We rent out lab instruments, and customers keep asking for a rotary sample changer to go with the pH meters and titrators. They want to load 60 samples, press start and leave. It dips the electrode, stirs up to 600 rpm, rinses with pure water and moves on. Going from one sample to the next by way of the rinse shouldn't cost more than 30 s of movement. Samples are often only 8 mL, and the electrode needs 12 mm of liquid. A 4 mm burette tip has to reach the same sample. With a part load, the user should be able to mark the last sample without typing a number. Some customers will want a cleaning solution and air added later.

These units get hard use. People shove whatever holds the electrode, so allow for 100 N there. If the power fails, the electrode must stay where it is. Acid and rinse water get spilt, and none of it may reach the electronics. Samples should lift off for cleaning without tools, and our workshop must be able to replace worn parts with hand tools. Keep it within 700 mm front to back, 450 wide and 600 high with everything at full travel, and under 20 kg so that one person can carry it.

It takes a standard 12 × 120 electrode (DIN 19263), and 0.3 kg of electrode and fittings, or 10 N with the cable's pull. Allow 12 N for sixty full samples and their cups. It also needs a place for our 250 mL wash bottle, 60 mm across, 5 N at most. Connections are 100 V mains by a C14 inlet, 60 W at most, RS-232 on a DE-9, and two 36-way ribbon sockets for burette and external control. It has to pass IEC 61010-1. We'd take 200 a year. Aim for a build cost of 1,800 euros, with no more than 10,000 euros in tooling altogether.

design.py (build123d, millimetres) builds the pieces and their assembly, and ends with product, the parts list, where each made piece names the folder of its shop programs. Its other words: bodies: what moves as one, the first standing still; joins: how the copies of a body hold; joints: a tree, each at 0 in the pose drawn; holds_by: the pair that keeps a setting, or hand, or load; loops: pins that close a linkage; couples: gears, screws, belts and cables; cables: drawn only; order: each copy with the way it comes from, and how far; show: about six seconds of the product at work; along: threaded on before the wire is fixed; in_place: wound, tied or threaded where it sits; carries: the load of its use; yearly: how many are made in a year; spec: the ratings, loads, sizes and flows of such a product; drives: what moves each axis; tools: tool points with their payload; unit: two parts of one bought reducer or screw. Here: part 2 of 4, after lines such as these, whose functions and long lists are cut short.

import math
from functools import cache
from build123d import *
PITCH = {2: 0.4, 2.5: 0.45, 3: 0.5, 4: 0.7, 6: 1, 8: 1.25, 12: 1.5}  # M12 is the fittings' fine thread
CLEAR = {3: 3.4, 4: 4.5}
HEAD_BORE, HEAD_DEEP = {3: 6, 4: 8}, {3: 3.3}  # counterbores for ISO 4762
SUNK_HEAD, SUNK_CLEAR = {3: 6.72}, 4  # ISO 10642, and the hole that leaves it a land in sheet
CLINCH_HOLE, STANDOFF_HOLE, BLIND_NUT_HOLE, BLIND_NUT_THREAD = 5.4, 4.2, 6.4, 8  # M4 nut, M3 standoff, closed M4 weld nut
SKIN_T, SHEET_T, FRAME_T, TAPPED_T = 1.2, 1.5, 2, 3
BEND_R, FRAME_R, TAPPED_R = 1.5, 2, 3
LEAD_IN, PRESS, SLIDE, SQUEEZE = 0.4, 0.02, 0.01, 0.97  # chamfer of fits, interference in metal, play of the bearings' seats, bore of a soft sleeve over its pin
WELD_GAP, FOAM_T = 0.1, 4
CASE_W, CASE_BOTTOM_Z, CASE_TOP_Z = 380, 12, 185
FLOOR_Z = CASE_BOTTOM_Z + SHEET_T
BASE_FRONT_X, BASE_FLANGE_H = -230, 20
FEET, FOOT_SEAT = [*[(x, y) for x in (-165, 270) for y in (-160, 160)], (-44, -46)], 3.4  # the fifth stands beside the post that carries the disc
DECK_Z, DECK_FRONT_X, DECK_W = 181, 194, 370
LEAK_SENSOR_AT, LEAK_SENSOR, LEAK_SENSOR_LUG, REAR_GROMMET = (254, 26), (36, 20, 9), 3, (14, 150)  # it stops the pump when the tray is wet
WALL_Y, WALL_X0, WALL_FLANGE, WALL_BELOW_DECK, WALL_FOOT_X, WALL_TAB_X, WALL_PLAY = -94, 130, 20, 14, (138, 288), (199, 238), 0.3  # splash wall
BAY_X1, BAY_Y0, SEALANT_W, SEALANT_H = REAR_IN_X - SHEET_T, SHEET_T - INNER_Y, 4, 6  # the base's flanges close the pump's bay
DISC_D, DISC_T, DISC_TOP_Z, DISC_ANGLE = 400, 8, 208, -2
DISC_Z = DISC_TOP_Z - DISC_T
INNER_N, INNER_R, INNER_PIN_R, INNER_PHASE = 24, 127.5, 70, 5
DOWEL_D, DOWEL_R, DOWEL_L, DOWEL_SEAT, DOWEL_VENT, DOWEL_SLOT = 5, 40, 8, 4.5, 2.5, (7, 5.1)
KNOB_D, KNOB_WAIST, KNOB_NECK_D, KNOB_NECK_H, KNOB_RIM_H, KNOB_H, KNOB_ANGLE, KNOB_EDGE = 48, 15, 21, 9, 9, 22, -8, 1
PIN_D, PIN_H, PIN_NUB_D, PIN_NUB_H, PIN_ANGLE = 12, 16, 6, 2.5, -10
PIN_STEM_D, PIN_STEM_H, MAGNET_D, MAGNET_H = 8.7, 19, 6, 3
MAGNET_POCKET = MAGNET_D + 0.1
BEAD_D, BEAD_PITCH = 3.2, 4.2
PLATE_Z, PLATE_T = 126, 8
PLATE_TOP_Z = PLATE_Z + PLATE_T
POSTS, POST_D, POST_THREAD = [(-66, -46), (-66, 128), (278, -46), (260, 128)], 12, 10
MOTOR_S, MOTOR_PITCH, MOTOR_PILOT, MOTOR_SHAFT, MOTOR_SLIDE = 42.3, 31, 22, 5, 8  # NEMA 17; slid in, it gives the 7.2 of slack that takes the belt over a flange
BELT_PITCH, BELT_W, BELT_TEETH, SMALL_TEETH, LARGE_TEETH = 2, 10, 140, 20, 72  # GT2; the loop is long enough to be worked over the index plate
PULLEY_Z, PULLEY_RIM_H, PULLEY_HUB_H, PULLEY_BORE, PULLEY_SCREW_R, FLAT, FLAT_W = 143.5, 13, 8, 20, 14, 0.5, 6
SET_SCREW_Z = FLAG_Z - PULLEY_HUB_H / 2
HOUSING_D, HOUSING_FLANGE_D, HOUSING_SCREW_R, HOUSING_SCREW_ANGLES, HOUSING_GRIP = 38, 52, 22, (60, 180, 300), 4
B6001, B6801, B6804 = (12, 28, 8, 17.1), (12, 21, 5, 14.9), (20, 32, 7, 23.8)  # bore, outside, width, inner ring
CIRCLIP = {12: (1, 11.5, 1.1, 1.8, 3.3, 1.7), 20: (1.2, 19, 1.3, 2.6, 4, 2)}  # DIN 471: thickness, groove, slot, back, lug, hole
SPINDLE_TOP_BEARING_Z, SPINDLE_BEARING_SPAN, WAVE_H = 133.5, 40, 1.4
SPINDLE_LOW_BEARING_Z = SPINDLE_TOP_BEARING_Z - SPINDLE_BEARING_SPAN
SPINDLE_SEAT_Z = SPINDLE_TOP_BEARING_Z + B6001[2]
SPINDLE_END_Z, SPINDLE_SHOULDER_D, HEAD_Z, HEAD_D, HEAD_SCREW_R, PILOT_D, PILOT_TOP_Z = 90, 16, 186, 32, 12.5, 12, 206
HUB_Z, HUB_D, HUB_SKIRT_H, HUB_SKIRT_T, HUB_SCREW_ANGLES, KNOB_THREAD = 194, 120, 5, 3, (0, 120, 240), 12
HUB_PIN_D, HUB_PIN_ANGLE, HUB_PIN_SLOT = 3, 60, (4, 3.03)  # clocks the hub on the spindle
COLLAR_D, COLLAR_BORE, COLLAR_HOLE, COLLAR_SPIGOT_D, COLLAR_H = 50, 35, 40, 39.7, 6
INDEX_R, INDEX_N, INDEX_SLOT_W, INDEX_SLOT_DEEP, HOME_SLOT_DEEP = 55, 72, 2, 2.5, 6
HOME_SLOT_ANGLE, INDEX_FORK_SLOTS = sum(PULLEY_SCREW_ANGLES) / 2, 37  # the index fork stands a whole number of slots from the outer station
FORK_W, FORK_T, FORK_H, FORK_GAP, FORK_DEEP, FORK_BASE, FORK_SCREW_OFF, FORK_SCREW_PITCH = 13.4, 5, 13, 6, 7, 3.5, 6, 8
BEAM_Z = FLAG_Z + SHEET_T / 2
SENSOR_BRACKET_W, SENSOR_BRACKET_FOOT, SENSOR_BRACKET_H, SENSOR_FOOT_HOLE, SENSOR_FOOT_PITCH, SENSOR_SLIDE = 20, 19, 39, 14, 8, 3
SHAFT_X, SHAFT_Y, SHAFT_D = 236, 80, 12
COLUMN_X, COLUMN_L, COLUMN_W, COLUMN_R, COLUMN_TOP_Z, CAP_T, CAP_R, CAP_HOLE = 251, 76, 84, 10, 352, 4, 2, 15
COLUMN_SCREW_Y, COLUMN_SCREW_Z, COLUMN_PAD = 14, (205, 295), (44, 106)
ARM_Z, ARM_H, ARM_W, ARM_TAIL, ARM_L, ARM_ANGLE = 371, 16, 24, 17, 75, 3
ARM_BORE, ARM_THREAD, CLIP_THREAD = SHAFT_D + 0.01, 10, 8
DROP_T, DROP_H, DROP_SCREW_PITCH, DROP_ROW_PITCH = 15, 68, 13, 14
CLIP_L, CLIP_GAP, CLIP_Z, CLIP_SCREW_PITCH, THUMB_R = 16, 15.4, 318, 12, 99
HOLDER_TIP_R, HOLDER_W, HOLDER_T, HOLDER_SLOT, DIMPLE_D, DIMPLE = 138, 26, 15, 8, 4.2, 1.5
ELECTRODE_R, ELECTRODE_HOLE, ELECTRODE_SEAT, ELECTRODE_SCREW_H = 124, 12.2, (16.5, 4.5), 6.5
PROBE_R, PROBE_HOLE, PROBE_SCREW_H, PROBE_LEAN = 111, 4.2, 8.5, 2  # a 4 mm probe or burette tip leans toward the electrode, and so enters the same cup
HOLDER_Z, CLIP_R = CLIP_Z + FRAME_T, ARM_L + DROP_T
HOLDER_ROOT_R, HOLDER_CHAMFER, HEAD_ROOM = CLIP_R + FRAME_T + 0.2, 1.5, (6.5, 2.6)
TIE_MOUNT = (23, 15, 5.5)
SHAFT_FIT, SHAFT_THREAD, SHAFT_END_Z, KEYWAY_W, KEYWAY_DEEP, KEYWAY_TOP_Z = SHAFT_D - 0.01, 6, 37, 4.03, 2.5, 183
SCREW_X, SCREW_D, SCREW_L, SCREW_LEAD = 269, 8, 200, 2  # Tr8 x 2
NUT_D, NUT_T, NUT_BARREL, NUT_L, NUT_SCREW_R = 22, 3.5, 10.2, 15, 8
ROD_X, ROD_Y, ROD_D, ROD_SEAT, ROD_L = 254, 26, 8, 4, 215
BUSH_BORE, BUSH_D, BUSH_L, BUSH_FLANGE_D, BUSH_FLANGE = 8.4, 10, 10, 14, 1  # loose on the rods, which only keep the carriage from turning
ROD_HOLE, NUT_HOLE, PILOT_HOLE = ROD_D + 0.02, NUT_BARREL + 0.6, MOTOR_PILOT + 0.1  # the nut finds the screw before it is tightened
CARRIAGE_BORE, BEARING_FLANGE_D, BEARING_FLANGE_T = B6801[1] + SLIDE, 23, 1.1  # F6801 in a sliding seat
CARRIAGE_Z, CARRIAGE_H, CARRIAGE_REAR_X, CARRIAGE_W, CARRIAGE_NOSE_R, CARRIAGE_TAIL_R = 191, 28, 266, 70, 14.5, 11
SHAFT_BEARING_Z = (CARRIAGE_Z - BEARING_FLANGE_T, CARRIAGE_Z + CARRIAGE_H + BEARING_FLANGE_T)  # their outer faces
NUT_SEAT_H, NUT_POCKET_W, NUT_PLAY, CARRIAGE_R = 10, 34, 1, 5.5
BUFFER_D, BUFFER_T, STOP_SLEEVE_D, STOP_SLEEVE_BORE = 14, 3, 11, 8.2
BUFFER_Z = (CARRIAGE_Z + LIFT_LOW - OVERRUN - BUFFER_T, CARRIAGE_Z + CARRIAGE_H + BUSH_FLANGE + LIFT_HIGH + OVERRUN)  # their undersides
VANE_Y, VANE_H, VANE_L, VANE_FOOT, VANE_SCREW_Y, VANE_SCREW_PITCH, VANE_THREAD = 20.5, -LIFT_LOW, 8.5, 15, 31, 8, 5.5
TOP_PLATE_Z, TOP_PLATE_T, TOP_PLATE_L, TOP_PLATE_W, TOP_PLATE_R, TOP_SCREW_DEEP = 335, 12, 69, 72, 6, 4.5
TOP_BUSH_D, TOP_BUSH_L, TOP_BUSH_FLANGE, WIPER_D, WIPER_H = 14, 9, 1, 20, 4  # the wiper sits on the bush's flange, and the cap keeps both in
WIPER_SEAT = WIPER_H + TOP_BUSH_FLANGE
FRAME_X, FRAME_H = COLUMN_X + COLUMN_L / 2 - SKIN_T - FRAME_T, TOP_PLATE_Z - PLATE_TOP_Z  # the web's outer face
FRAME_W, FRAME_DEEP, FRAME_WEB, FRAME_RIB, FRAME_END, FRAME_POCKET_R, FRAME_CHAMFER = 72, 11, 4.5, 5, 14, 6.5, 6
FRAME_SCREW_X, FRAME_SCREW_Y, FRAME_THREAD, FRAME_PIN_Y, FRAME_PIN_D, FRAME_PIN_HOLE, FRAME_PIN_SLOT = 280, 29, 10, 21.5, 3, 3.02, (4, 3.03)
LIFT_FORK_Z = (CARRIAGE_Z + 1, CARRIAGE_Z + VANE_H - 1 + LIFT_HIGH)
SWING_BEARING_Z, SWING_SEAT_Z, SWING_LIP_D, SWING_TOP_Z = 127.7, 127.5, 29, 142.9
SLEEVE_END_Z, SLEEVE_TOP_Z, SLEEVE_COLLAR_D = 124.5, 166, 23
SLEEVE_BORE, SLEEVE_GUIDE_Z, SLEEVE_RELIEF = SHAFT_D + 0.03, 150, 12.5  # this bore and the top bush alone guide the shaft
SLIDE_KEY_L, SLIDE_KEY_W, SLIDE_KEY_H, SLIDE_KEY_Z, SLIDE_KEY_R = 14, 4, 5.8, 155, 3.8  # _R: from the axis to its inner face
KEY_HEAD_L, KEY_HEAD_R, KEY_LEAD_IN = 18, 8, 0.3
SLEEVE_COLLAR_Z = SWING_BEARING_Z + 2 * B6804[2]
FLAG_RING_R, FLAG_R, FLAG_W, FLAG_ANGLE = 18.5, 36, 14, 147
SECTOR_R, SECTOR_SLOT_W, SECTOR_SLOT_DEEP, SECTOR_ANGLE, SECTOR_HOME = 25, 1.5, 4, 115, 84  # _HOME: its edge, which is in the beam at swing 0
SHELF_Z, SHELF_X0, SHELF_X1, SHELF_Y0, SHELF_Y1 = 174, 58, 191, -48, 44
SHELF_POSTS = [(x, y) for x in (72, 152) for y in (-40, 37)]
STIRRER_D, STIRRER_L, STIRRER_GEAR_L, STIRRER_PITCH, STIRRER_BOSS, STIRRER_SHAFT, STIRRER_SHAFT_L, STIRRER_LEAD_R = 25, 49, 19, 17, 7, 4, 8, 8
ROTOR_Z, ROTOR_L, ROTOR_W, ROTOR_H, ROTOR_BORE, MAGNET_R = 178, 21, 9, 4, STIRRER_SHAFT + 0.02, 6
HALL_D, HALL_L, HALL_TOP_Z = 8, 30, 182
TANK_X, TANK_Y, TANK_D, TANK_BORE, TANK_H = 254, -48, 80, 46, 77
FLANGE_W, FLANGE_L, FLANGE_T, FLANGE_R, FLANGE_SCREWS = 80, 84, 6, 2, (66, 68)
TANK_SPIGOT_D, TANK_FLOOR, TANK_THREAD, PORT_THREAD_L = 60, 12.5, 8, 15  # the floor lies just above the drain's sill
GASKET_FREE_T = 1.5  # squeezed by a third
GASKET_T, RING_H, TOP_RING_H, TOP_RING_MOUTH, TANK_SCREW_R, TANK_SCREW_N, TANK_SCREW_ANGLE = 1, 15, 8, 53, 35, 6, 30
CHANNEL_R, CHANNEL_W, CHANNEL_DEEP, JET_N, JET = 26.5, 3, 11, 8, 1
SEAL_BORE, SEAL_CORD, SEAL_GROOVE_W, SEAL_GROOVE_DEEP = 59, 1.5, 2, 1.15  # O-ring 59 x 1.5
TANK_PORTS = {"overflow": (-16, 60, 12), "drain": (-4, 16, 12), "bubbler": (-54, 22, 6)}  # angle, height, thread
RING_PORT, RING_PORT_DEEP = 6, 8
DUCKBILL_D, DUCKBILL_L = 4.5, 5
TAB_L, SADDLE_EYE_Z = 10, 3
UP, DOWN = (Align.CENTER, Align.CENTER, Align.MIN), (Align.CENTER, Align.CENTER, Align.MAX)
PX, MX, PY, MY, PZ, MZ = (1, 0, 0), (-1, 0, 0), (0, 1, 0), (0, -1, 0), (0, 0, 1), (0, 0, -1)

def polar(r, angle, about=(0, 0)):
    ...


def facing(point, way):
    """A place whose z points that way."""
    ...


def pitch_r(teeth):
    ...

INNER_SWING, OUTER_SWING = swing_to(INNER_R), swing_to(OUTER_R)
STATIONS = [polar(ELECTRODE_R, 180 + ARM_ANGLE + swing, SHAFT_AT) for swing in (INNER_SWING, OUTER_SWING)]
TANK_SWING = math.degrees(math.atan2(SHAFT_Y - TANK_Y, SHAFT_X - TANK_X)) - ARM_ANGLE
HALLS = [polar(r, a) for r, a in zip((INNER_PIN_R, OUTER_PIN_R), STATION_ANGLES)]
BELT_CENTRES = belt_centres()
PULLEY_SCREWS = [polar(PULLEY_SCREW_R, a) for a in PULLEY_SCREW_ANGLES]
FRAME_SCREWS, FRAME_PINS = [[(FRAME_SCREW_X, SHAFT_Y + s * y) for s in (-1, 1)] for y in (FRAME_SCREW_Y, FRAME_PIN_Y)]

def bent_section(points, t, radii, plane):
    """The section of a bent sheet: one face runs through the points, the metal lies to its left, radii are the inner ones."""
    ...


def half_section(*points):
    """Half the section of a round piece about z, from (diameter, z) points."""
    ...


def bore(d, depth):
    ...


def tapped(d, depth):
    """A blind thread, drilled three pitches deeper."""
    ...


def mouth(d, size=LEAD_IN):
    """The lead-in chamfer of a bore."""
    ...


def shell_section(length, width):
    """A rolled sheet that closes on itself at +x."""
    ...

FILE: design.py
def make_post():
    h, c = PLATE_Z - FLOOR_Z, LEAD_IN
    with BuildPart() as post:
        Cylinder(POST_D / 2, h, align=UP)
        chamfer(post.edges().filter_by(GeomType.CIRCLE), c)
        with Locations(facing((0, 0, 0), MZ), (0, 0, h)):
            tapped(4, POST_THREAD)
    return post.part


def make_spindle_housing():
    top, low, c = SPINDLE_SEAT_Z - PLATE_TOP_Z, SPINDLE_LOW_BEARING_Z - PLATE_TOP_Z, LEAD_IN
    _, seat, width, _ = B6001
    pilot, waist, land, loose = HOUSING_D - 0.04, HOUSING_D - 1, seat - 5, seat + 0.01  # both outer rings slide in; the wave washer draws the upper one onto its shoulder
    with BuildPart() as housing:
        revolve(half_section((seat + 2 * c, top), (HOUSING_FLANGE_D - 2 * c, top), (HOUSING_FLANGE_D, top - c), (HOUSING_FLANGE_D, 0), (pilot, 0), (pilot, -PLATE_T), (waist, -PLATE_T - 1),
                             (waist, low + c), (waist - 2 * c, low), (seat + 2 * c, low), (loose, low + c), (loose, low + width + WAVE_H), (land, low + width + WAVE_H),
                             (land, top - width), (loose, top - width), (loose, top - c)), Axis.Z)
        with Locations(*[(*polar(HOUSING_SCREW_R, a), top) for a in HOUSING_SCREW_ANGLES]):
            bore(CLEAR[3], top)
            bore(HEAD_BORE[3], top - HOUSING_GRIP)
    return housing.part


def make_spindle():
    """Heights are those above the floor."""
    journal, c = B6001[0] - SLIDE, LEAD_IN
    _, groove, slot, *_ = CIRCLIP[B6001[0]]
    seat, pilot = PULLEY_BORE - 0.02, PILOT_D - 0.03
    with BuildPart() as spindle:
        revolve(half_section((0, SPINDLE_END_Z), (journal - 2 * c, SPINDLE_END_Z), (journal, SPINDLE_END_Z + c), (journal, SPINDLE_LOW_BEARING_Z - slot), (groove, SPINDLE_LOW_BEARING_Z - slot),
                             (groove, SPINDLE_LOW_BEARING_Z), (journal, SPINDLE_LOW_BEARING_Z), (journal, SPINDLE_SEAT_Z), (SPINDLE_SHOULDER_D, SPINDLE_SEAT_Z), (SPINDLE_SHOULDER_D, PULLEY_Z),
                             (seat - 2 * c, PULLEY_Z), (seat, PULLEY_Z + c), (seat, HEAD_Z), (HEAD_D, HEAD_Z), (HEAD_D, HUB_Z), (pilot, HUB_Z), (pilot, PILOT_TOP_Z - 1),
                             (pilot - 2, PILOT_TOP_Z), (0, PILOT_TOP_Z)), Axis.Z)
        with Locations((0, 0, PILOT_TOP_Z)):
            tapped(6, KNOB_THREAD)
        with Locations((0, 0, HUB_Z)), PolarLocations(HEAD_SCREW_R, 3):
            bore(3, HUB_Z - HEAD_Z)  # M3
        with Locations((*polar(HEAD_SCREW_R, HUB_PIN_ANGLE), HUB_Z)):
            bore(HUB_PIN_D - PRESS, DOWEL_SEAT)
        with Locations((0, PULLEY_BORE / 2 - FLAT, SET_SCREW_Z)):
            Box(PULLEY_BORE, 2, FLAT_W, align=(Align.CENTER, Align.MIN, Align.CENTER), mode=Mode.SUBTRACT)
    return spindle.part


def make_hub():
    t, c, inner = DISC_Z - HUB_Z, LEAD_IN, HUB_D - 2 * HUB_SKIRT_T
    with BuildPart() as hub:
        revolve(half_section((PILOT_D, t), (HUB_D - 2 * c, t), (HUB_D, t - c), (HUB_D, -HUB_SKIRT_H), (inner, -HUB_SKIRT_H), (inner, 0), (PILOT_D + 2 * c, 0), (PILOT_D, c)), Axis.Z)
        with Locations((0, 0, t)), PolarLocations(HEAD_SCREW_R, 3):
            CounterBoreHole(CLEAR[3] / 2, HEAD_BORE[3] / 2, HEAD_DEEP[3])
        with Locations((-DOWEL_R, 0, t)):
            CounterBoreHole(DOWEL_VENT / 2, (DOWEL_D - PRESS) / 2, DOWEL_SEAT)
            mouth(DOWEL_D - PRESS)
        with BuildSketch():
            with PolarLocations(HEAD_SCREW_R, 1, HUB_PIN_ANGLE):
                SlotOverall(*HUB_PIN_SLOT)
        extrude(amount=t, mode=Mode.SUBTRACT)
    return hub.part


def make_collar():
    with BuildPart() as collar:
        revolve(half_section((COLLAR_BORE, -2), (COLLAR_SPIGOT_D, -2), (COLLAR_SPIGOT_D, 0), (COLLAR_D, 0), (COLLAR_D, 2), (COLLAR_HOLE, COLLAR_H), (COLLAR_BORE, COLLAR_H)), Axis.Z)
    return collar.part


def make_index_plate():
    with BuildPart() as plate:
        with BuildSketch():
            Circle(INDEX_R)
            with PolarLocations(INDEX_R, INDEX_N):
                Rectangle(2 * INDEX_SLOT_DEEP, INDEX_SLOT_W, mode=Mode.SUBTRACT)
            with PolarLocations(INDEX_R, 1, HOME_SLOT_ANGLE):
                Rectangle(2 * HOME_SLOT_DEEP, INDEX_SLOT_W, mode=Mode.SUBTRACT)
            Circle(PULLEY_BORE / 2 + 0.1, mode=Mode.SUBTRACT)
            with Locations(*PULLEY_SCREWS):
                Circle(CLEAR[3] / 2, mode=Mode.SUBTRACT)
        extrude(amount=SHEET_T)
    return plate.part


def make_sensor_bracket():
    with BuildPart() as bracket:
        extrude(bent_section([(0, SENSOR_BRACKET_H), (0, 0), (SENSOR_BRACKET_FOOT, 0)], TAPPED_T, [TAPPED_R], Plane.XZ), SENSOR_BRACKET_W / 2, both=True)
        with BuildSketch():  # the fork is slid into phase once, and then screwed tight
            with Locations((SENSOR_FOOT_HOLE, 0)):
                SlotCenterToCenter(SENSOR_FOOT_PITCH + SENSOR_SLIDE, CLEAR[3], rotation=90)
        extrude(amount=TAPPED_T, mode=Mode.SUBTRACT)
        with Locations(*[facing((0, 0, BEAM_Z - PLATE_TOP_Z + s * FORK_SCREW_PITCH / 2), PX) for s in (-1, 1)]):
            Hole(1.5)  # M3
    return bracket.part


def make_stirrer_shelf():
    with BuildPart() as shelf:
        with BuildSketch():
            with Locations((SHELF_X0, SHELF_Y0)):
                RectangleRounded(SHELF_X1 - SHELF_X0, SHELF_Y1 - SHELF_Y0, 5, align=Align.MIN)
        extrude(amount=FRAME_T)
        with Locations(*[(x, y, FRAME_T) for x, y in STATIONS]):
            Hole(STIRRER_BOSS / 2 + 0.1)
            with GridLocations(STIRRER_PITCH, 0, 2, 1):
                CounterSinkHole(SUNK_CLEAR / 2, SUNK_HEAD[3] / 2, counter_sink_angle=90)
        with Locations(*HALLS):
            Hole(HALL_D / 2 + 0.2)
        with Locations(*SHELF_POSTS):
            Hole(CLEAR[3] / 2 + 0.1)
    return shelf.part


def make_stirrer_rotor():
    with BuildPart() as rotor:
        with BuildSketch():
            SlotOverall(ROTOR_L, ROTOR_W)
        extrude(amount=ROTOR_H)
        Hole(ROTOR_BORE / 2)
        with Locations((0, 0, ROTOR_H)), PolarLocations(MAGNET_R, 2):
            bore(MAGNET_POCKET, MAGNET_H)
        with Locations(facing((0, ROTOR_W / 2, ROTOR_H / 2), PY)):
            bore(2, ROTOR_W / 2)  # M2
    return rotor.part


# ---------------------------------------------------------------- lift, swing and arm

def make_swing_housing():
    top, low, lip, c = SWING_TOP_Z - PLATE_TOP_Z, SWING_BEARING_Z - PLATE_TOP_Z, SLEEVE_COLLAR_Z - PLATE_TOP_Z, LEAD_IN
    seat, pilot, flange = B6804[1] + SLIDE, HOUSING_D - 0.04, HOUSING_FLANGE_D - 1
    with BuildPart() as housing:
        revolve(half_section((SWING_LIP_D, top), (flange, top), (flange, 0), (pilot, 0), (pilot, low + c), (pilot - 2 * c, low),
                             (seat + 2 * c, low), (seat, low + c), (seat, lip), (SWING_LIP_D, lip)), Axis.Z)
        with Locations(*[(*polar(HOUSING_SCREW_R, a), top) for a in HOUSING_SCREW_ANGLES]):
            bore(CLEAR[3], top)
            bore(HEAD_BORE[3], top - HOUSING_GRIP)
    return housing.part


def make_sleeve():
    """Heights are those above the floor."""
    journal, c = B6804[0] - SLIDE, LEAD_IN
    _, groove, slot, *_ = CIRCLIP[B6804[0]]
    seat = PULLEY_BORE - 0.02
    with BuildPart() as sleeve:
        revolve(half_section((SLEEVE_RELIEF, SLEEVE_END_Z), (journal - 2 * c, SLEEVE_END_Z), (journal, SLEEVE_END_Z + c), (journal, SWING_BEARING_Z - slot), (groove, SWING_BEARING_Z - slot),
                             (groove, SWING_BEARING_Z), (journal, SWING_BEARING_Z), (journal, SLEEVE_COLLAR_Z), (SLEEVE_COLLAR_D, SLEEVE_COLLAR_Z), (SLEEVE_COLLAR_D, PULLEY_Z), (seat, PULLEY_Z),
                             (seat, SLEEVE_TOP_Z - c), (seat - 2 * c, SLEEVE_TOP_Z), (SLEEVE_BORE + 2 * c, SLEEVE_TOP_Z), (SLEEVE_BORE, SLEEVE_TOP_Z - c),
                             (SLEEVE_BORE, SLEEVE_GUIDE_Z), (SLEEVE_RELIEF, SLEEVE_GUIDE_Z)), Axis.Z)
        for length, r in ((SLIDE_KEY_L, 0), (KEY_HEAD_L, KEY_HEAD_R)):
            with BuildSketch(Plane.XZ.offset(-r)):
                with Locations((0, SLIDE_KEY_Z)):
                    SlotOverall(length, SLIDE_KEY_W - PRESS, rotation=90)
            extrude(amount=-PULLEY_BORE / 2, mode=Mode.SUBTRACT)
        with Locations((0, FLAT - PULLEY_BORE / 2, SET_SCREW_Z)):
            Box(PULLEY_BORE, 2, FLAT_W, align=(Align.CENTER, Align.MAX, Align.CENTER), mode=Mode.SUBTRACT)
    return sleeve.part


def make_sliding_key():
    """It is pressed into the sleeve until its head seats, is kept there by the pulley, and runs in the shaft's keyway."""
    with BuildPart() as key:
        with BuildSketch():
            SlotOverall(SLIDE_KEY_L - 0.1, SLIDE_KEY_W)
        extrude(amount=SLIDE_KEY_H)
        chamfer(key.edges().group_by(Axis.Z)[0], KEY_LEAD_IN)
        with BuildSketch(Plane.XY.offset(SLIDE_KEY_H)):
            SlotOverall(KEY_HEAD_L - 0.1, SLIDE_KEY_W)
        extrude(amount=KEY_HEAD_R - SLIDE_KEY_R - SLIDE_KEY_H)
    return key.part


def make_swing_flag():
    """Its sector has a slot for each place where the electrode goes down, and its lug meets the stop pins."""
    with BuildPart() as flag:
        with BuildSketch() as outline:
            Circle(SECTOR_R)
            Polygon((0, 0), *[polar(2 * SECTOR_R, SECTOR_HOME - k * SECTOR_ANGLE / 2) for k in (2, 1, 0)], align=None, mode=Mode.INTERSECT)
            Circle(FLAG_RING_R)
            with Locations(Rot(Z=FLAG_ANGLE)):
                Rectangle(FLAG_R, FLAG_W, align=(Align.MIN, Align.CENTER))
            fillet(outline.vertices().filter_by(lambda v: math.hypot(v.X, v.Y) > FLAG_R), 2)
            with Locations(*[Rot(Z=SECTOR_HOME - swing) * Pos(SECTOR_R, 0) for swing in (INNER_SWING, OUTER_SWING, TANK_SWING)]):
                Rectangle(2 * SECTOR_SLOT_DEEP, SECTOR_SLOT_W, mode=Mode.SUBTRACT)
            Circle(PULLEY_BORE / 2 + 0.1, mode=Mode.SUBTRACT)
            with Locations(*[(-x, -y) for x, y in PULLEY_SCREWS]):
                Circle(CLEAR[3] / 2, mode=Mode.SUBTRACT)
        extrude(amount=SHEET_T)
    return flag.part


def make_arm_shaft():
    """Heights are those above the floor, at lift 0."""
    top, c = ARM_Z + ARM_H, LEAD_IN
    _, groove, slot, *_ = CIRCLIP[SHAFT_D]
    with BuildPart() as shaft:
        with Locations((0, 0, SHAFT_END_Z)):
            Cylinder(SHAFT_FIT / 2, top - SHAFT_END_Z, align=UP)
        chamfer(shaft.edges().filter_by(GeomType.CIRCLE), 2 * c)
        for z in (SHAFT_BEARING_Z[0] - slot, SHAFT_BEARING_Z[1]):  # circlip grooves
            revolve(half_section((groove, z), (SHAFT_D, z), (SHAFT_D, z + slot), (groove, z + slot)), Axis.Z, mode=Mode.SUBTRACT)
        with BuildSketch(Plane.XZ.offset(KEYWAY_DEEP - SHAFT_D / 2)):
            with Locations((0, SHAFT_END_Z)):
                SlotOverall(2 * (KEYWAY_TOP_Z - SHAFT_END_Z), KEYWAY_W, rotation=90)
        extrude(amount=-KEYWAY_DEEP, mode=Mode.SUBTRACT)
        with Locations((0, SHAFT_D / 2 - FLAT, ARM_Z + ARM_H / 2)):  # flat for the arm's set screw
            Box(SHAFT_D, 2, FLAT_W, align=(Align.CENTER, Align.MIN, Align.CENTER), mode=Mode.SUBTRACT)
        with Locations((0, 0, top)):
            tapped(3, SHAFT_THREAD)
    return shaft.part


def nut_pocket():
    """It is open to the carriage's rear."""
    with BuildSketch() as pocket:
        with Locations((SCREW_X - SHAFT_X - NUT_D / 2 - NUT_PLAY, 0)):
            RectangleRounded(NUT_D + 2 * NUT_PLAY + CARRIAGE_R, NUT_POCKET_W, CARRIAGE_R, align=(Align.MIN, Align.CENTER))
    return pocket.sketch

def make_carriage():
    """The lead nut is screwed to its tail, so it is driven both ways and cannot fall. Its origin is on the shaft's axis."""
    rear, screw, rod = CARRIAGE_REAR_X - SHAFT_X, SCREW_X - SHAFT_X, ROD_X - SHAFT_X
    with BuildPart() as carriage:
        with BuildSketch() as outline:
            Polygon((-CARRIAGE_NOSE_R, -10), (rod - 7, -CARRIAGE_W / 2), (rear, -CARRIAGE_W / 2), (rear, -CARRIAGE_TAIL_R), (screw + CARRIAGE_TAIL_R, -CARRIAGE_TAIL_R),
                    (screw + CARRIAGE_TAIL_R, CARRIAGE_TAIL_R), (rear, CARRIAGE_TAIL_R), (rear, CARRIAGE_W / 2), (rod - 7, CARRIAGE_W / 2), (-CARRIAGE_NOSE_R, 10), align=None)
            fillet(outline.vertices().filter_by(lambda v: abs(v.X - rear) > 1 or abs(v.Y) < CARRIAGE_TAIL_R + 1), CARRIAGE_R)
        extrude(amount=CARRIAGE_H)
        with BuildSketch(Plane.XY.offset(NUT_SEAT_H)):
            add(nut_pocket())
        extrude(amount=CARRIAGE_H, mode=Mode.SUBTRACT)
        Hole(CARRIAGE_BORE / 2)
        with Locations(facing((0, 0, 0), MZ), (0, 0, CARRIAGE_H)):
            mouth(CARRIAGE_BORE)
        with Locations(*[(rod, s * ROD_Y, CARRIAGE_H) for s in (-1, 1)]):
            Hole(BUSH_D / 2)
            mouth(BUSH_D)
        with Locations((screw, 0, NUT_SEAT_H)):
            Hole(NUT_HOLE / 2)
            with PolarLocations(NUT_SCREW_R, 4, 45):
                Hole(1.5)  # M3
        with Locations(*[facing((rear, VANE_SCREW_Y, (VANE_H + s * VANE_SCREW_PITCH) / 2), PX) for s in (-1, 1)]):
            tapped(3, VANE_THREAD)
    return carriage.part


def make_stop_sleeve():
    """One on each rod carries a buffer, so that the carriage lands squarely and well above the swing flag."""
    with BuildPart() as sleeve:
        Cylinder(STOP_SLEEVE_D / 2, BUFFER_Z[0] - PLATE_TOP_Z, align=UP)
        Hole(STOP_SLEEVE_BORE / 2)
    return sleeve.part


def make_lift_flag():
    with BuildPart() as flag:
        extrude(bent_section([(0, VANE_FOOT), (0, 0), (VANE_L, 0)], SHEET_T, [BEND_R], Plane.XY), VANE_H / 2, both=True)
        with Locations(*[facing((0, VANE_SCREW_Y - VANE_Y + SHEET_T / 2, s * VANE_SCREW_PITCH / 2), PX) for s in (-1, 1)]):
            Hole(CLEAR[3] / 2)
    return flag.part


def make_column_frame():
    """Both ends are milled in one set-up and dowelled, which puts the top bush in line with the swing sleeve. Its origin is at the foot of the web's outer face."""
    with BuildPart() as frame:
        Box(FRAME_DEEP, FRAME_W, FRAME_H, align=(Align.MAX, Align.CENTER, Align.MIN))
        chamfer(frame.edges().filter_by(Axis.Z).group_by(Axis.X)[-1], FRAME_CHAMFER)  # clear of the column's corners
        with BuildSketch(Plane.YZ.offset(-FRAME_WEB)):
            with Locations((0, FRAME_H / 2)):
                RectangleRounded(FRAME_W - 2 * FRAME_RIB, FRAME_H - 2 * FRAME_END, FRAME_POCKET_R)
        extrude(amount=-FRAME_DEEP, mode=Mode.SUBTRACT)
        for z, way in ((0, MZ), (FRAME_H, PZ)):
            with Locations(*[facing((x - FRAME_X, y - SHAFT_Y, z), way) for x, y in FRAME_SCREWS]):
                tapped(4, FRAME_THREAD)
            with Locations(*[facing((x - FRAME_X, y - SHAFT_Y, z), way) for x, y in FRAME_PINS]):
                bore(FRAME_PIN_D - PRESS, DOWEL_SEAT)
        with Locations(*[facing((0, s * COLUMN_SCREW_Y, z - PLATE_TOP_Z), PX) for z in COLUMN_SCREW_Z for s in (-1, 1)],
                       *[facing((0, VANE_Y + s * FORK_SCREW_PITCH / 2, z - FORK_SCREW_OFF - PLATE_TOP_Z), PX) for z in LIFT_FORK_Z for s in (-1, 1)]):
            bore(3, FRAME_WEB)  # M3
    return frame.part


def make_top_plate():
    with BuildPart() as plate:
        with BuildSketch():
            RectangleRounded(TOP_PLATE_L, TOP_PLATE_W, TOP_PLATE_R)
        extrude(amount=TOP_PLATE_T)
        with Locations((SHAFT_X - COLUMN_X, 0, TOP_PLATE_T)):
            CounterBoreHole(TOP_BUSH_D / 2, WIPER_D / 2, WIPER_SEAT)
            mouth(WIPER_D)
        with Locations(*[(ROD_X - COLUMN_X, s * ROD_Y) for s in (-1, 1)]):
            Hole(ROD_HOLE / 2)
        with Locations(*[(FRAME_SCREW_X - COLUMN_X, s * FRAME_SCREW_Y, TOP_PLATE_T) for s in (-1, 1)]):
            CounterBoreHole(CLEAR[4] / 2, HEAD_BORE[4] / 2, TOP_SCREW_DEEP)
        with Locations((FRAME_SCREW_X - COLUMN_X, -FRAME_PIN_Y)):
            Hole(FRAME_PIN_HOLE / 2)
        with BuildSketch():
            with Locations((FRAME_SCREW_X - COLUMN_X, FRAME_PIN_Y)):
                SlotOverall(*FRAME_PIN_SLOT, rotation=90)
        extrude(amount=DOWEL_SEAT, mode=Mode.SUBTRACT)
    return plate.part


def make_column_shell():
    with BuildPart() as shell:
        extrude(shell_section(COLUMN_L, COLUMN_W), COLUMN_TOP_Z - CAP_T - DECK_Z, dir=PZ)
        with Locations(*[facing((COLUMN_L / 2, s * COLUMN_SCREW_Y, z - DECK_Z), PX) for z in COLUMN_SCREW_Z for s in (-1, 1)]):
            bore(CLEAR[3] + 0.6, SKIN_T)
    return shell.part


def make_column_pad():
    """It backs the shell's seam, and holds the shell off the frame to make room for the deck's upstand."""
    with BuildPart() as pad:
        with BuildSketch():
            RectangleRounded(*COLUMN_PAD, 2)
        extrude(amount=FRAME_T)
        with GridLocations(2 * COLUMN_SCREW_Y, COLUMN_SCREW_Z[1] - COLUMN_SCREW_Z[0], 2, 2):
            Hole(CLEAR[4] / 2)
    return pad.part


def make_column_cap():
    with BuildPart() as cap:
        with BuildSketch():
            RectangleRounded(COLUMN_L, COLUMN_W, COLUMN_R + SKIN_T)
        extrude(amount=CAP_T)
        fillet(cap.edges().group_by(Axis.Z)[-1], CAP_R)
        with Locations((SHAFT_X - COLUMN_X, 0)):
            Hole(CAP_HOLE / 2)
    return cap.part


def make_arm_bar():
    """Its origin is on the shaft's axis, and it points to -x."""
    with BuildPart() as bar:
        with Locations((-ARM_L, 0, 0)):
            Box(ARM_L + ARM_TAIL, ARM_W, ARM_H, align=(Align.MIN, Align.CENTER, Align.MIN))
        Hole(ARM_BORE / 2)
        with Locations(facing((0, ARM_W / 2, ARM_H / 2), PY)):
            bore(4, ARM_W / 2)  # M4
        with Locations(*[facing((-ARM_L, s * DROP_SCREW_PITCH / 2, ARM_H / 2), MX) for s in (-1, 1)]):
            tapped(3, ARM_THREAD)
    return bar.part


CLIP_SCREW_Z = HOLDER_Z + CLIP_GAP / 2


def make_drop_bar():
    """Its origin is at the top of the face that meets the arm bar."""
    with BuildPart() as bar:
        Box(DROP_T, ARM_W, DROP_H, align=(Align.MAX, Align.CENTER, Align.MAX))
        with Locations(*[facing((-DROP_T, s * DROP_SCREW_PITCH / 2, -ARM_H / 2 - row * DROP_ROW_PITCH), MX) for s in (-1, 1) for row in (0, 1)]):
            CounterBoreHole(CLEAR[3] / 2, HEAD_BORE[3] / 2, HEAD_DEEP[3])
        with Locations(*[facing((-DROP_T, s * CLIP_SCREW_PITCH / 2, CLIP_SCREW_Z - ARM_Z - ARM_H), MX) for s in (-1, 1)]):
            tapped(3, CLIP_THREAD)
    return bar.part


def make_holder_clip():
    h = CLIP_GAP + 2 * FRAME_T
    with BuildPart() as clip:
        extrude(bent_section([(-CLIP_L, 0), (0, 0), (0, h), (-CLIP_L, h)], FRAME_T, [FRAME_R] * 2, Plane.XZ), ARM_W / 2, both=True)
        fillet(clip.edges().filter_by(Axis.Z).group_by(Axis.X)[0], 3)
        with Locations((CLIP_R - THUMB_R, 0, h)):
            bore(4, FRAME_T)  # M4
        with Locations(*[facing((0, s * CLIP_SCREW_PITCH / 2, h / 2), PX) for s in (-1, 1)]):
            bore(CLEAR[3], FRAME_T)
    return clip.part


PROBE_WAY = (math.sin(math.radians(PROBE_LEAN)), 0, math.cos(math.radians(PROBE_LEAN)))
CLAMPS = [(ELECTRODE_R, ELECTRODE_HOLE, ELECTRODE_SCREW_H), (PROBE_R, PROBE_HOLE, PROBE_SCREW_H)]  # radius, hole, height of the screw


def make_electrode_holder():
    """x counts from the shaft's axis."""
    with BuildPart() as holder:
        with Locations((-HOLDER_ROOT_R, 0, 0)):
            Box(HOLDER_TIP_R - HOLDER_ROOT_R, HOLDER_W, HOLDER_T, align=(Align.MAX, Align.CENTER, Align.MIN))
        chamfer(holder.edges().filter_by(Axis.Y).group_by(Axis.X)[-1], HOLDER_CHAMFER)
        with BuildSketch():
            with Locations((-ELECTRODE_R, 0)):
                Circle(ELECTRODE_HOLE / 2)
                Rectangle(HOLDER_W, HOLDER_SLOT, align=(Align.MAX, Align.CENTER))  # lets the electrode's lead in
        extrude(amount=HOLDER_T, mode=Mode.SUBTRACT)
        with Locations((-ELECTRODE_R, 0, HOLDER_T)):
            bore(*ELECTRODE_SEAT)
        with Locations(facing((-PROBE_R, 0, HOLDER_T / 2), PROBE_WAY)):
            Hole(PROBE_HOLE / 2)
        with Locations((-THUMB_R, 0, HOLDER_T)):
            bore(DIMPLE_D, DIMPLE)  # the thumb screw's tip sits here
        with Locations(*[facing((-r, -HOLDER_W / 2, h), MY) for r, _, h in CLAMPS]):
            bore(4, HOLDER_W / 2)  # M4
        with Locations(*[facing((-HOLDER_ROOT_R, s * CLIP_SCREW_PITCH / 2, CLIP_GAP / 2), PX) for s in (-1, 1)]):
            bore(*HEAD_ROOM)  # for the heads of the clip's screws
    return holder.part


# ---------------------------------------------------------------- rinse tank

TANK_SCREWS = [polar(TANK_SCREW_R, TANK_SCREW_ANGLE + 360 * k / TANK_SCREW_N) for k in range(TANK_SCREW_N)]


def make_tank_flange():
    with BuildPart() as flange:
        with BuildSketch():
            RectangleRounded(FLANGE_W, FLANGE_L, FLANGE_R)
        extrude(amount=FLANGE_T)
        Hole(TANK_SPIGOT_D / 2)
        with GridLocations(*FLANGE_SCREWS, 2, 2):
            Hole(CLEAR[4] / 2 + 0.25)
    return flange.part


def make_tank_body():
    spigot = TANK_SPIGOT_D - 0.2
    with BuildPart() as body:
        revolve(half_section((0, 0.5), (spigot - 1, 0.5), (spigot, 1), (spigot, FLANGE_T), (TANK_D, FLANGE_T), (TANK_D, TANK_H), (TANK_BORE, TANK_H), (TANK_BORE, TANK_FLOOR), (0, TANK_FLOOR)), Axis.Z)
        with Locations(*[(x, y, TANK_H) for x, y in TANK_SCREWS]):
            tapped(3, TANK_THREAD)
        for angle, z, thread in TANK_PORTS.values():
            with Locations(facing((*polar(TANK_D / 2, angle), z), (*polar(1, angle), 0))):
                tapped(thread, PORT_THREAD_L)
    return body.part


def make_tank_gasket():
    """Closed-cell fluororubber sponge, drawn unsqueezed."""
    with BuildPart() as gasket:
        with BuildSketch():
            Circle(TANK_D / 2 - 0.1)
            Circle(TANK_BORE / 2 + 0.1, mode=Mode.SUBTRACT)
            with Locations(*TANK_SCREWS):
                Circle(CLEAR[3] / 2, mode=Mode.SUBTRACT)
        extrude(amount=GASKET_FREE_T)
    return gasket.part


def make_spray_ring():
    """The port feeds a ring channel, which the next ring closes; notches in its inner wall are the jets."""
    with BuildPart() as ring:
        Cylinder(TANK_D / 2, RING_H, align=UP)
        Hole(TANK_BORE / 2)
        with Locations(*TANK_SCREWS):
            Hole(CLEAR[3] / 2)
        for inner, width, deep in ((2 * CHANNEL_R - CHANNEL_W, CHANNEL_W, CHANNEL_DEEP), (SEAL_BORE, SEAL_GROOVE_W, SEAL_GROOVE_DEEP)):
            revolve(half_section((inner, RING_H), (inner, RING_H - deep), (inner + 2 * width, RING_H - deep), (inner + 2 * width, RING_H)), Axis.Z, mode=Mode.SUBTRACT)
        with BuildSketch(Plane.XY.offset(RING_H)):
            with PolarLocations(TANK_BORE / 2, JET_N, 180 / JET_N):
                Rectangle(2 * CHANNEL_R - TANK_BORE, JET)
        extrude(amount=-JET, mode=Mode.SUBTRACT)
        with Locations(facing((TANK_D / 2, 0, RING_H / 2), PX)):
            bore(RING_PORT, RING_PORT_DEEP)
            bore(RING_PORT - PITCH[RING_PORT], TANK_D / 2 - CHANNEL_R)
    return ring.part


def make_tank_top():
    with BuildPart() as top:
        revolve(half_section((TANK_BORE, 0), (TANK_D, 0), (TANK_D, TOP_RING_H - 0.5), (TANK_D - 1, TOP_RING_H), (TOP_RING_MOUTH, TOP_RING_H), (TANK_BORE, 2)), Axis.Z)
        with Locations(*[(x, y, TOP_RING_H) for x, y in TANK_SCREWS]):
            CounterSinkHole(CLEAR[3] / 2, SUNK_HEAD[3] / 2, counter_sink_angle=90)
    return top.part


# ---------------------------------------------------------------- standard parts

def shank(d, length):
    return [(0, -length), (0.77 * d, -length), (d, 0.12 * d - length), (d, 0)]


@cache
def make_pan_screw(d, length):  # ISO 7045
    head, h = {2.5: (5, 2.1), 3: (5.6, 2.4), 4: (8, 3.1)}[d]
    with BuildPart() as screw:
        revolve(half_section(*shank(d, length), (head, 0), (head, h), (0, h)), Axis.Z)
        fillet(screw.edges().group_by(Axis.Z)[-1], 0.55 * h)
        with BuildSketch(Plane.XY.offset(h)):
            Rectangle(0.55 * head, 0.2 * d)
            Rectangle(0.2 * d, 0.55 * head)
        extrude(amount=-0.55 * h, mode=Mode.SUBTRACT)
    return screw.part


def socket(af, z, deep):
    with BuildPart() as key:
        with BuildSketch(Plane.XY.offset(z)):
            RegularPolygon(af / 2, 6, major_radius=False)
        extrude(amount=-deep)
    return key.part


@cache
def make_cap_screw(d, length):  # ISO 4762
    head, af = {3: (5.5, 2.5), 4: (7, 3)}[d]
    with BuildPart() as screw:
        revolve(half_section(*shank(d, length), (head, 0), (head, 0.9 * d), (0.9 * head, d), (0, d)), Axis.Z)
        add(socket(af, d, 0.55 * d), mode=Mode.SUBTRACT)
    return screw.part


@cache
def make_sunk_screw(length):  # ISO 10642 M3
    with BuildPart() as screw:
        revolve(half_section(*shank(3, length)[:3], (3, (3 - SUNK_HEAD[3]) / 2), (SUNK_HEAD[3], 0), (0, 0)), Axis.Z)
        add(socket(2, 0, 1.3), mode=Mode.SUBTRACT)
    return screw.part


@cache
def make_set_screw(d, length):  # ISO 4026
    with BuildPart() as screw:
        revolve(half_section(*shank(d, length), (0, 0)), Axis.Z)
        add(socket(d / 2, 0, d / 2), mode=Mode.SUBTRACT)
    return screw.part


def make_thumb_screw(head, h, length):
    with BuildPart() as screw:
        revolve(half_section(*shank(4, length), (head - 1.4, 0), (head, 0.7), (head, h - 0.7), (head - 1.4, h), (0, h)), Axis.Z)
        with BuildSketch():
            with PolarLocations(head / 2, 20):
                Circle(0.3)
        extrude(amount=h, mode=Mode.SUBTRACT)
    return screw.part


@cache
def make_ring(bore_d, outside, h, edge=0):
    """Washers, bushes, sleeves, pins and magnets."""
    with BuildPart() as ring:
        Cylinder(outside / 2, h, align=UP)
        if edge:
            chamfer(ring.edges().filter_by(GeomType.CIRCLE), edge)
        if bore_d:
            Hole(bore_d / 2)
    return ring.part


@cache
def make_nut(d, af, h):
    with BuildPart() as nut:
        add(socket(af, h, h))
        Hole(d / 2)
    return nut.part


def make_clinch_nut():
    with BuildPart() as nut:
        revolve(half_section((4, -0.9), (CLINCH_HOLE, -0.9), (CLINCH_HOLE, 0), (7.9, 0), (7.9, 2), (4, 2)), Axis.Z)
    return nut.part


def make_blind_nut():
    """Its pilot is loose in the sheet, and its flange is welded all round."""
    pilot = BLIND_NUT_HOLE - WELD_GAP
    with BuildPart() as nut:
        revolve(half_section((4, -1.4), (pilot, -1.4), (pilot, 0), (10, 0), (10, 1), (8, 1), (8, 11), (0, 11), (0, BLIND_NUT_THREAD), (4, BLIND_NUT_THREAD)), Axis.Z)
    return nut.part


def make_standoff(h):
    with BuildPart() as post:
        add(socket(5.5, h, h))
        Cylinder(1.5, 6, align=DOWN)
        with Locations((0, 0, h)):
            bore(3, 6)
    return post.part


@cache
def make_bearing_ring(size, outer):
    d, outside, width, ring = size
    return make_ring(ring + 0.2, outside, width, 0.3) if outer else make_ring(d, ring, width)


def make_flanged_ring():
    with BuildPart() as ring:
        add(make_bearing_ring(B6801, True))
        add(make_ring(B6801[1] - 2, BEARING_FLANGE_D, BEARING_FLANGE_T))
    return ring.part


@cache
def make_circlip(d):
    t, groove, _, back, lug, hole = CIRCLIP[d]
    inner, across = groove / 2, 3.4
    with BuildPart() as ring:
        with BuildSketch():
            with Locations((0, 0.2 * back)):
                Circle(inner + 0.8 * back)
            with Locations((-across, -0.6 * inner), (across, -0.6 * inner)):
                Rectangle(across, inner + lug, align=(Align.CENTER, Align.MAX))
            Circle(inner + lug, mode=Mode.INTERSECT)
            Circle(inner, mode=Mode.SUBTRACT)
            Rectangle(across, inner + 2 * lug, align=(Align.CENTER, Align.MAX), mode=Mode.SUBTRACT)
            with Locations(*[(s * across, -math.sqrt((inner + lug - hole) ** 2 - across**2)) for s in (-1, 1)]):
                Circle(hole / 2, mode=Mode.SUBTRACT)
        extrude(amount=t)
    return ring.part


def make_wave_washer():
    t, turns = 0.3, [math.radians(10 * i) for i in range(36)]
    edges = [Edge.make_spline([(d / 2 * math.cos(a), d / 2 * math.sin(a), (WAVE_H - t) / 2 * (1 + math.cos(3 * a))) for a in turns], periodic=True) for d in (23, 27.6)]
    with BuildPart() as washer:
        extrude(Face.make_surface_from_curves(*edges), amount=t, dir=PZ)
    return washer.part


def make_flanged_bush(inside, outside, length, flange_d, flange_t):
    """Its flange seats on z = 0."""
    end = flange_t - length
    with BuildPart() as bush:
        revolve(half_section((inside, flange_t), (flange_d, flange_t), (flange_d, 0), (outside, 0), (outside, end + 0.8), (outside - 0.9, end), (inside, end)), Axis.Z)
    return bush.part


def make_wiper():
    with BuildPart() as wiper:
        revolve(half_section((SHAFT_D + 2, 0), (WIPER_D, 0), (WIPER_D, WIPER_H), (SHAFT_D + 2, WIPER_H), (SHAFT_D + 0.6, WIPER_H + 1.5), (SHAFT_D, WIPER_H + 1.5)), Axis.Z)
    return wiper.part


def make_guide_rod():
    with BuildPart() as rod:
        add(make_ring(0, ROD_D, ROD_L, 0.5))
        with Locations(facing((0, 0, 0), MZ)):
            bore(4, 10)
    return rod.part


def make_o_ring():
    with BuildPart() as ring:
        Torus((SEAL_BORE + SEAL_CORD) / 2, SEAL_CORD / 2)
    return ring.part


def make_foot():
    with BuildPart() as foot:
        revolve(half_section((4.3, 0), (20, 0), (17.3, 1 - CASE_BOTTOM_Z), (15.5, -CASE_BOTTOM_Z), (9, -CASE_BOTTOM_Z), (9, -FOOT_SEAT), (4.3, -FOOT_SEAT)), Axis.Z)
        add(make_foot_washer(), mode=Mode.SUBTRACT)
    return foot.part


def make_foot_washer():
    with BuildPart() as washer:
        with Locations((0, 0, -FOOT_SEAT)):
            add(make_ring(4.3, 10.6, 1))
    return washer.part


def make_cover_rest():
    with BuildPart() as rest:
        revolve(half_section((0, 0), (16, 0), (13.5, -8), (0, -8)), Axis.Z)
    return rest.part


def make_saddle():
    """Leads pass along y."""
    with BuildPart() as saddle:
        Box(12, 12, 1.2, align=UP)
        Box(10, 5, 2 * SADDLE_EYE_Z, align=UP)
        with Locations((0, 0, SADDLE_EYE_Z)):
            Box(8, 5, 3.6, mode=Mode.SUBTRACT)
    return saddle.part


def make_wall_sealant():
    """A bead along the wet side of the splash wall and up both flanges of the base"""
    y0, w = BAY_Y0 - WALL_Y, SEALANT_W
    with BuildPart() as bead:
        with BuildSketch() as plan:
            Polygon((WALL_X0, 0), (WALL_X0, y0), (WALL_X0 + w, y0), (WALL_X0 + w, -w), (BAY_X1, -w), (BAY_X1, 0), align=None)
            fillet(plan.vertices().sort_by_distance((WALL_X0, 0, 0))[0], BEND_R)
        extrude(amount=SEALANT_H)
        with Locations((WALL_X0, y0, 0), (BAY_X1 - w, -w, 0)):
            Box(w, w, BASE_FLANGE_H - SHEET_T, align=Align.MIN)
        bottom = bead.edges().group_by(Axis.Z)[0]
        fillet([bottom.sort_by(Axis.Y)[0], bottom.sort_by(Axis.X)[-1]], BEND_R)
    return bead.part


def make_earth_tab():
    with BuildPart() as tab:
        Box(8, 8, 0.8, align=(Align.CENTER, Align.MIN, Align.MIN))
        Box(6.3, 0.8, TAB_L, align=UP)
    return tab.part


def make_grommet():
    with BuildPart() as grommet:
        revolve(half_section((8, 2), (15, 2), (16, 0), (12, 0), (12, -SHEET_T), (16, -SHEET_T), (15, -SHEET_T - 2), (8, -SHEET_T - 2)), Axis.Z)
    return grommet.part


def motor_block(top, h):
    with BuildPart() as block:
        with Locations((0, 0, top)):
            Box(MOTOR_S, MOTOR_S, h, align=DOWN)
        chamfer(block.edges().filter_by(Axis.Z), 4.5)
    return block.part


@cache
def make_stepper_caps(length, shaft):
    """The leads plug in at -y."""
    with BuildPart() as caps:
        add(motor_block(0, 8))
        Cylinder(MOTOR_PILOT / 2, 2, align=UP)
        add(motor_block(9 - length, 9))
        with Locations((0, 0, 2)):
            bore(shaft + 0.2, length + 1)
        with GridLocations(MOTOR_PITCH, MOTOR_PITCH, 2, 2):
            bore(3, 4.5)
        with Locations((0, -MOTOR_S / 2, 5 - length)):
            Box(16, 10, 5)
    return caps.part


@cache
def make_stepper_stator(length):
    with BuildPart() as stator:
        add(motor_block(-8, length - 17))
        Hole(13.1)
    return stator.part


@cache
def make_stepper_rotor(length, shaft, out):
    with BuildPart() as rotor:
        revolve(half_section((0, 1.2 - length), (shaft, 1.2 - length), (shaft, 9.5 - length), (26, 9.5 - length), (26, -8.5), (shaft, -8.5), (shaft, out - 0.5), (shaft - 1, out), (0, out)), Axis.Z)
        if shaft == MOTOR_SHAFT:
            with Locations((0, shaft / 2 - FLAT, out)):
                Box(shaft, shaft, 15, align=(Align.CENTER, Align.MIN, Align.MAX), mode=Mode.SUBTRACT)
    return rotor.part


def make_lead_nut():
    """Its flange seats on z = 0."""
    with BuildPart() as nut:
        revolve(half_section((SCREW_D + 0.1, NUT_T + 1.5 - NUT_L), (NUT_BARREL, NUT_T + 1.5 - NUT_L), (NUT_BARREL, 0), (NUT_D, 0), (NUT_D, NUT_T), (NUT_BARREL, NUT_T), (NUT_BARREL, NUT_T + 1.5), (SCREW_D + 0.1, NUT_T + 1.5)), Axis.Z)
        with PolarLocations(NUT_SCREW_R, 4, 45):
            Hole(1.75)
    return nut.part


@cache
def make_pulley(teeth, bore_d, hub_d):
    """Flanges and teeth stand on z = 0, the hub above them; set screws lie along +x and, for the shaft's flat, +y."""
    r = pitch_r(teeth) - 0.254
    with BuildPart() as pulley:
        with Locations((0, 0, 0), (0, 0, PULLEY_RIM_H - 1)):
            Cylinder(r + 1.9, 1, align=UP)
        with BuildSketch(Plane.XY.offset(1)):
            Circle(r)
            with PolarLocations(r, teeth):
                Polygon((0.3, 0.75), (-0.5, 0.55), (-0.78, 0.25), (-0.78, -0.25), (-0.5, -0.55), (0.3, -0.75), align=None, mode=Mode.SUBTRACT)
        extrude(amount=PULLEY_RIM_H - 2)
        with Locations((0, 0, PULLEY_RIM_H)):
            Cylinder(hub_d / 2, PULLEY_HUB_H, align=UP)
        Hole(bore_d / 2)
        with Locations(*[facing((0, 0, PULLEY_RIM_H + PULLEY_HUB_H / 2), way) for way in (MX, MY)]):
            bore(3, hub_d)
        if teeth == LARGE_TEETH:
            with Locations(*[(x, y, PULLEY_RIM_H + PULLEY_HUB_H) for x, y in PULLEY_SCREWS]):
                bore(3, 7)
    return pulley.part


BELT_LEAN = math.asin((pitch_r(SMALL_TEETH) - pitch_r(LARGE_TEETH)) / BELT_CENTRES)
BELT_RUN = BELT_CENTRES * math.cos(BELT_LEAN)


def belt_point(s, h):
    """The point s along the belt, clockwise from the top of the small pulley, and h outside the pitch line; the large pulley is at the origin."""
    r1, r2, a = pitch_r(SMALL_TEETH), pitch_r(LARGE_TEETH), BELT_LEAN
    s %= BELT_PITCH * BELT_TEETH
    if s < BELT_RUN:
        return (r1 + h) * math.sin(a) + s * math.cos(a) - BELT_CENTRES, (r1 + h) * math.cos(a) - s * math.sin(a)
    s -= BELT_RUN
    if s < r2 * (math.pi - 2 * a):
        return polar(r2 + h, math.degrees(math.pi / 2 - a - s / r2))
    s -= r2 * (math.pi - 2 * a)
    if s < BELT_RUN:
        return (r2 + h) * math.sin(a) - s * math.cos(a), -(r2 + h) * math.cos(a) - s * math.sin(a)
    return polar(r1 + h, math.degrees(a - math.pi / 2 - (s - BELT_RUN) / r1), (-BELT_CENTRES, 0))


def belt_tooth(angle):
    """How far along the belt the tooth lies that meets the large pulley's groove at that angle."""
    return BELT_RUN + (math.pi / 2 - BELT_LEAN - math.radians(angle)) * pitch_r(LARGE_TEETH)


def small_pulley_angle(angle):
    return math.degrees(math.pi / 2 - BELT_LEAN - (belt_tooth(angle) % BELT_PITCH) / pitch_r(SMALL_TEETH))


def make_belt(angle):
    tooth = [(-0.68, -0.254), (-0.48, -0.725), (-0.22, -0.96), (0.22, -0.96), (0.48, -0.725), (0.68, -0.254)]
    wrap = pitch_r(LARGE_TEETH) * (math.pi - 2 * BELT_LEAN)
    a, b, c, d = [belt_point(s, 0.38) for s in (0, BELT_RUN, BELT_RUN + wrap, 2 * BELT_RUN + wrap)]
    with BuildPart() as belt:
        with BuildSketch():
            with BuildLine():
                Line(a, b)
                ThreePointArc(b, (pitch_r(LARGE_TEETH) + 0.38, 0), c)
                Line(c, d)
                ThreePointArc(d, (-BELT_CENTRES - pitch_r(SMALL_TEETH) - 0.38, 0), a)
            make_face()
            Polygon(*[belt_point(belt_tooth(angle) + k * BELT_PITCH + u, h) for k in range(BELT_TEETH) for u, h in tooth][::-1], align=None, mode=Mode.SUBTRACT)
        extrude(amount=BELT_W)
    return belt.part


def make_fork():
    """It seats on z = 0; the flag passes along y, through the beam above the origin."""
    with BuildPart() as fork:
        Box(FORK_W, FORK_T, FORK_H, align=UP)
        with Locations((0, 0, FORK_H)):
            Box(FORK_GAP, FORK_T, FORK_DEEP, align=DOWN, mode=Mode.SUBTRACT)
        Box(FORK_W, FORK_SCREW_OFF + 3.5, FORK_BASE, align=(Align.CENTER, Align.MAX, Align.MIN))
        with Locations((0, -FORK_SCREW_OFF)), GridLocations(FORK_SCREW_PITCH, 0, 2, 1):
            Hole(1.6)
    return fork.part


def make_stirrer_motor():
    """The driver sits in its rear cap, where the lead leaves."""
    with BuildPart() as motor:
        Cylinder(STIRRER_D / 2, STIRRER_GEAR_L, align=DOWN)
        Cylinder(STIRRER_D / 2 - 0.3, STIRRER_L, align=DOWN)
        fillet(motor.edges().group_by(Axis.Z)[0], 0.9)
        Cylinder(STIRRER_BOSS / 2, 2.5, align=UP)
        Hole(STIRRER_SHAFT / 2 + 0.02, STIRRER_SHAFT_L)
        with GridLocations(STIRRER_PITCH, 0, 2, 1):
            bore(3, 4)
    return motor.part


def make_stirrer_shaft():
    with BuildPart() as shaft:
        Cylinder(STIRRER_SHAFT / 2, 2 * STIRRER_SHAFT_L - 0.2)
        chamfer(shaft.edges().filter_by(GeomType.CIRCLE), 0.2)
        with Locations((0, STIRRER_SHAFT / 2 - FLAT, 3)):
            Box(STIRRER_SHAFT, STIRRER_SHAFT, STIRRER_SHAFT_L, align=(Align.CENTER, Align.MIN, Align.MIN), mode=Mode.SUBTRACT)
    return shaft.part


def make_leak_sensor():
    """Its screw lies on the origin; liquid runs in under the prism, and the lead leaves at +x."""
    length, width, h = LEAK_SENSOR
    with BuildPart() as sensor:
        with BuildSketch():
            with Locations(((length - width) / 2, 0)):
                SlotOverall(length, width)
        extrude(amount=LEAK_SENSOR_LUG)
        with Locations((length - width, 0)):
            Cylinder(width / 2, h, align=UP)
            Box(width / 2, width, 0.6, align=UP, mode=Mode.SUBTRACT)
        Hole(CLEAR[4] / 2)
    return sensor.part


def make_knob():
    with BuildPart() as knob:
        with BuildSketch(Plane.XY.offset(KNOB_NECK_H)):
            Circle(KNOB_D / 2)
            with PolarLocations(KNOB_WAIST + KNOB_D, 3, 60):
                Circle(KNOB_D, mode=Mode.SUBTRACT)
        extrude(amount=KNOB_H)
        with BuildSketch(Plane.XZ):  # the domed top
            with BuildLine():
                Polyline((0, KNOB_H), (0, 0), (KNOB_D / 2 + 1, 0), (KNOB_D / 2 + 1, KNOB_NECK_H + KNOB_RIM_H))
                TangentArc((0, KNOB_H), (KNOB_D / 2 + 1, KNOB_NECK_H + KNOB_RIM_H), tangent=(1, 0))
            make_face()
        revolve(axis=Axis.Z, mode=Mode.INTERSECT)
        fillet(knob.edges().filter_by(lambda e: math.hypot(e.center().X, e.center().Y) > KNOB_WAIST - 1), KNOB_EDGE)
        with BuildSketch():  # flutes on the lobes
            for lobe in range(3):
                with PolarLocations(KNOB_D / 2 + 0.2, 7, 120 * lobe - 9, 18, endpoint=True):
                    Circle(0.5)
        extrude(amount=KNOB_H, mode=Mode.SUBTRACT)
        Cylinder(KNOB_NECK_D / 2, KNOB_NECK_H, align=UP)
        revolve(half_section(*shank(6, 12), (0, 0)), Axis.Z)
        with Locations((0, 0, KNOB_H - 1)):
            Cylinder(PIN_NUB_D / 2, 2, align=UP)  # eyelet for the chain
        with Locations((0, 0, KNOB_H + 1)):
            bore(BEAD_D, BEAD_D)
    return knob.part


PIN_AT = polar(INNER_PIN_R, PIN_ANGLE)

def make_ball_chain():
    """From the knob's top down its side, once round its neck, over the disc and up to the end pin."""
    r, neck, top = BEAD_D / 2, KNOB_NECK_D / 2 + BEAD_D / 2 + 0.4, PIN_H + PIN_NUB_H
    side = KNOB_ANGLE - DISC_ANGLE - 60
    first, last = Vector(0, 0, KNOB_H + 1 - r), Vector(*PIN_AT, top - r)
    way = [(0, 0, KNOB_H + 3.2), (*polar(5, side), KNOB_H + 3.6), (*polar(12, side), KNOB_H + 1.8), (*polar(KNOB_WAIST + 2.5, side), KNOB_H - 2), (*polar(KNOB_WAIST + 3, side), 11),
           (*polar(KNOB_WAIST + 0.5, side + 12), 6.2), (*polar(neck, side + 45), 3.4), *[(*polar(neck, side + a), r + 0.1) for a in range(75, 316, 30)],
           (4, -15, r + 0.1), (18, -18, r + 0.1), (34, -20, r + 0.1), (44, -19.5, 2.2), (51, -17.5, 8), (57, -15, 16), (PIN_AT[0] - 6, PIN_AT[1] - 1, top + 2.4), (*PIN_AT, top + 2.2)]
    line = Edge.make_spline([Vector(*p) for p in way])
    n = round(line.length / BEAD_PITCH)
    beads = [first, *[line.position_at(k / n) for k in range(n + 1)], last]
    with BuildPart() as chain:
        with Locations(*beads):
            Sphere(r)
        add([Solid.make_cylinder(0.45, (b - a).length - r, Plane(a + (b - a).normalized() * r / 2, z_dir=b - a)) for a, b in zip(beads, beads[1:])])
    return chain.part


def make_tie_mount():
    length, width, h = TIE_MOUNT
    with BuildPart() as mount:
        with BuildSketch(Plane.XZ):
            Polygon((-length / 2, 0), (length / 2, 0), (length / 2, 2), (5, h), (-5, h), (-length / 2, 2), align=None)
        extrude(amount=width / 2, both=True)
        with Locations((0, 0, h)):
            CounterBoreHole(1.6, 3, h - 2)
        with Locations((0, 0, 3.5)):
            Box(length, 5, 1.6, mode=Mode.SUBTRACT)  # the tie passes here
    return mount.part


def barb(d, z0, z1):
    """A hose tail from z0 to its tip at z1, for a hose of that bore."""
    s = math.copysign(1, z1 - z0)
    return [(d, z0), (d, z1 - 3 * s), (d + 0.6, z1 - 3 * s), (d - 0.4, z1)]


def make_tank_nipple(tail, length):
    """Its M6 taper thread enters the wall at z = 0."""
    with BuildPart() as nipple:
        revolve(half_section((0, -6), (6, -6), (6, 1), (8, 1), (8, 7), *barb(tail, 9, length), (0, length)), Axis.Z)
        add(socket(9, 7, 6.5))
        Hole(1)
        with Locations(facing((0, 0, -6), MZ)):
            bore(DUCKBILL_D, DUCKBILL_L)
    return nipple.part


def make_duckbill():
    """It sits in a nipple and opens toward the tank only. Its lips are drawn as a shut cone"""
    seat = DUCKBILL_L - 6
    with BuildPart() as valve:
        revolve(half_section((2, seat), (DUCKBILL_D, seat), (DUCKBILL_D, seat - 1), (3.4, seat - 1), (1, -5.8), (0, -5.8), (0, -5), (2, seat - 1)), Axis.Z)
    return valve.part
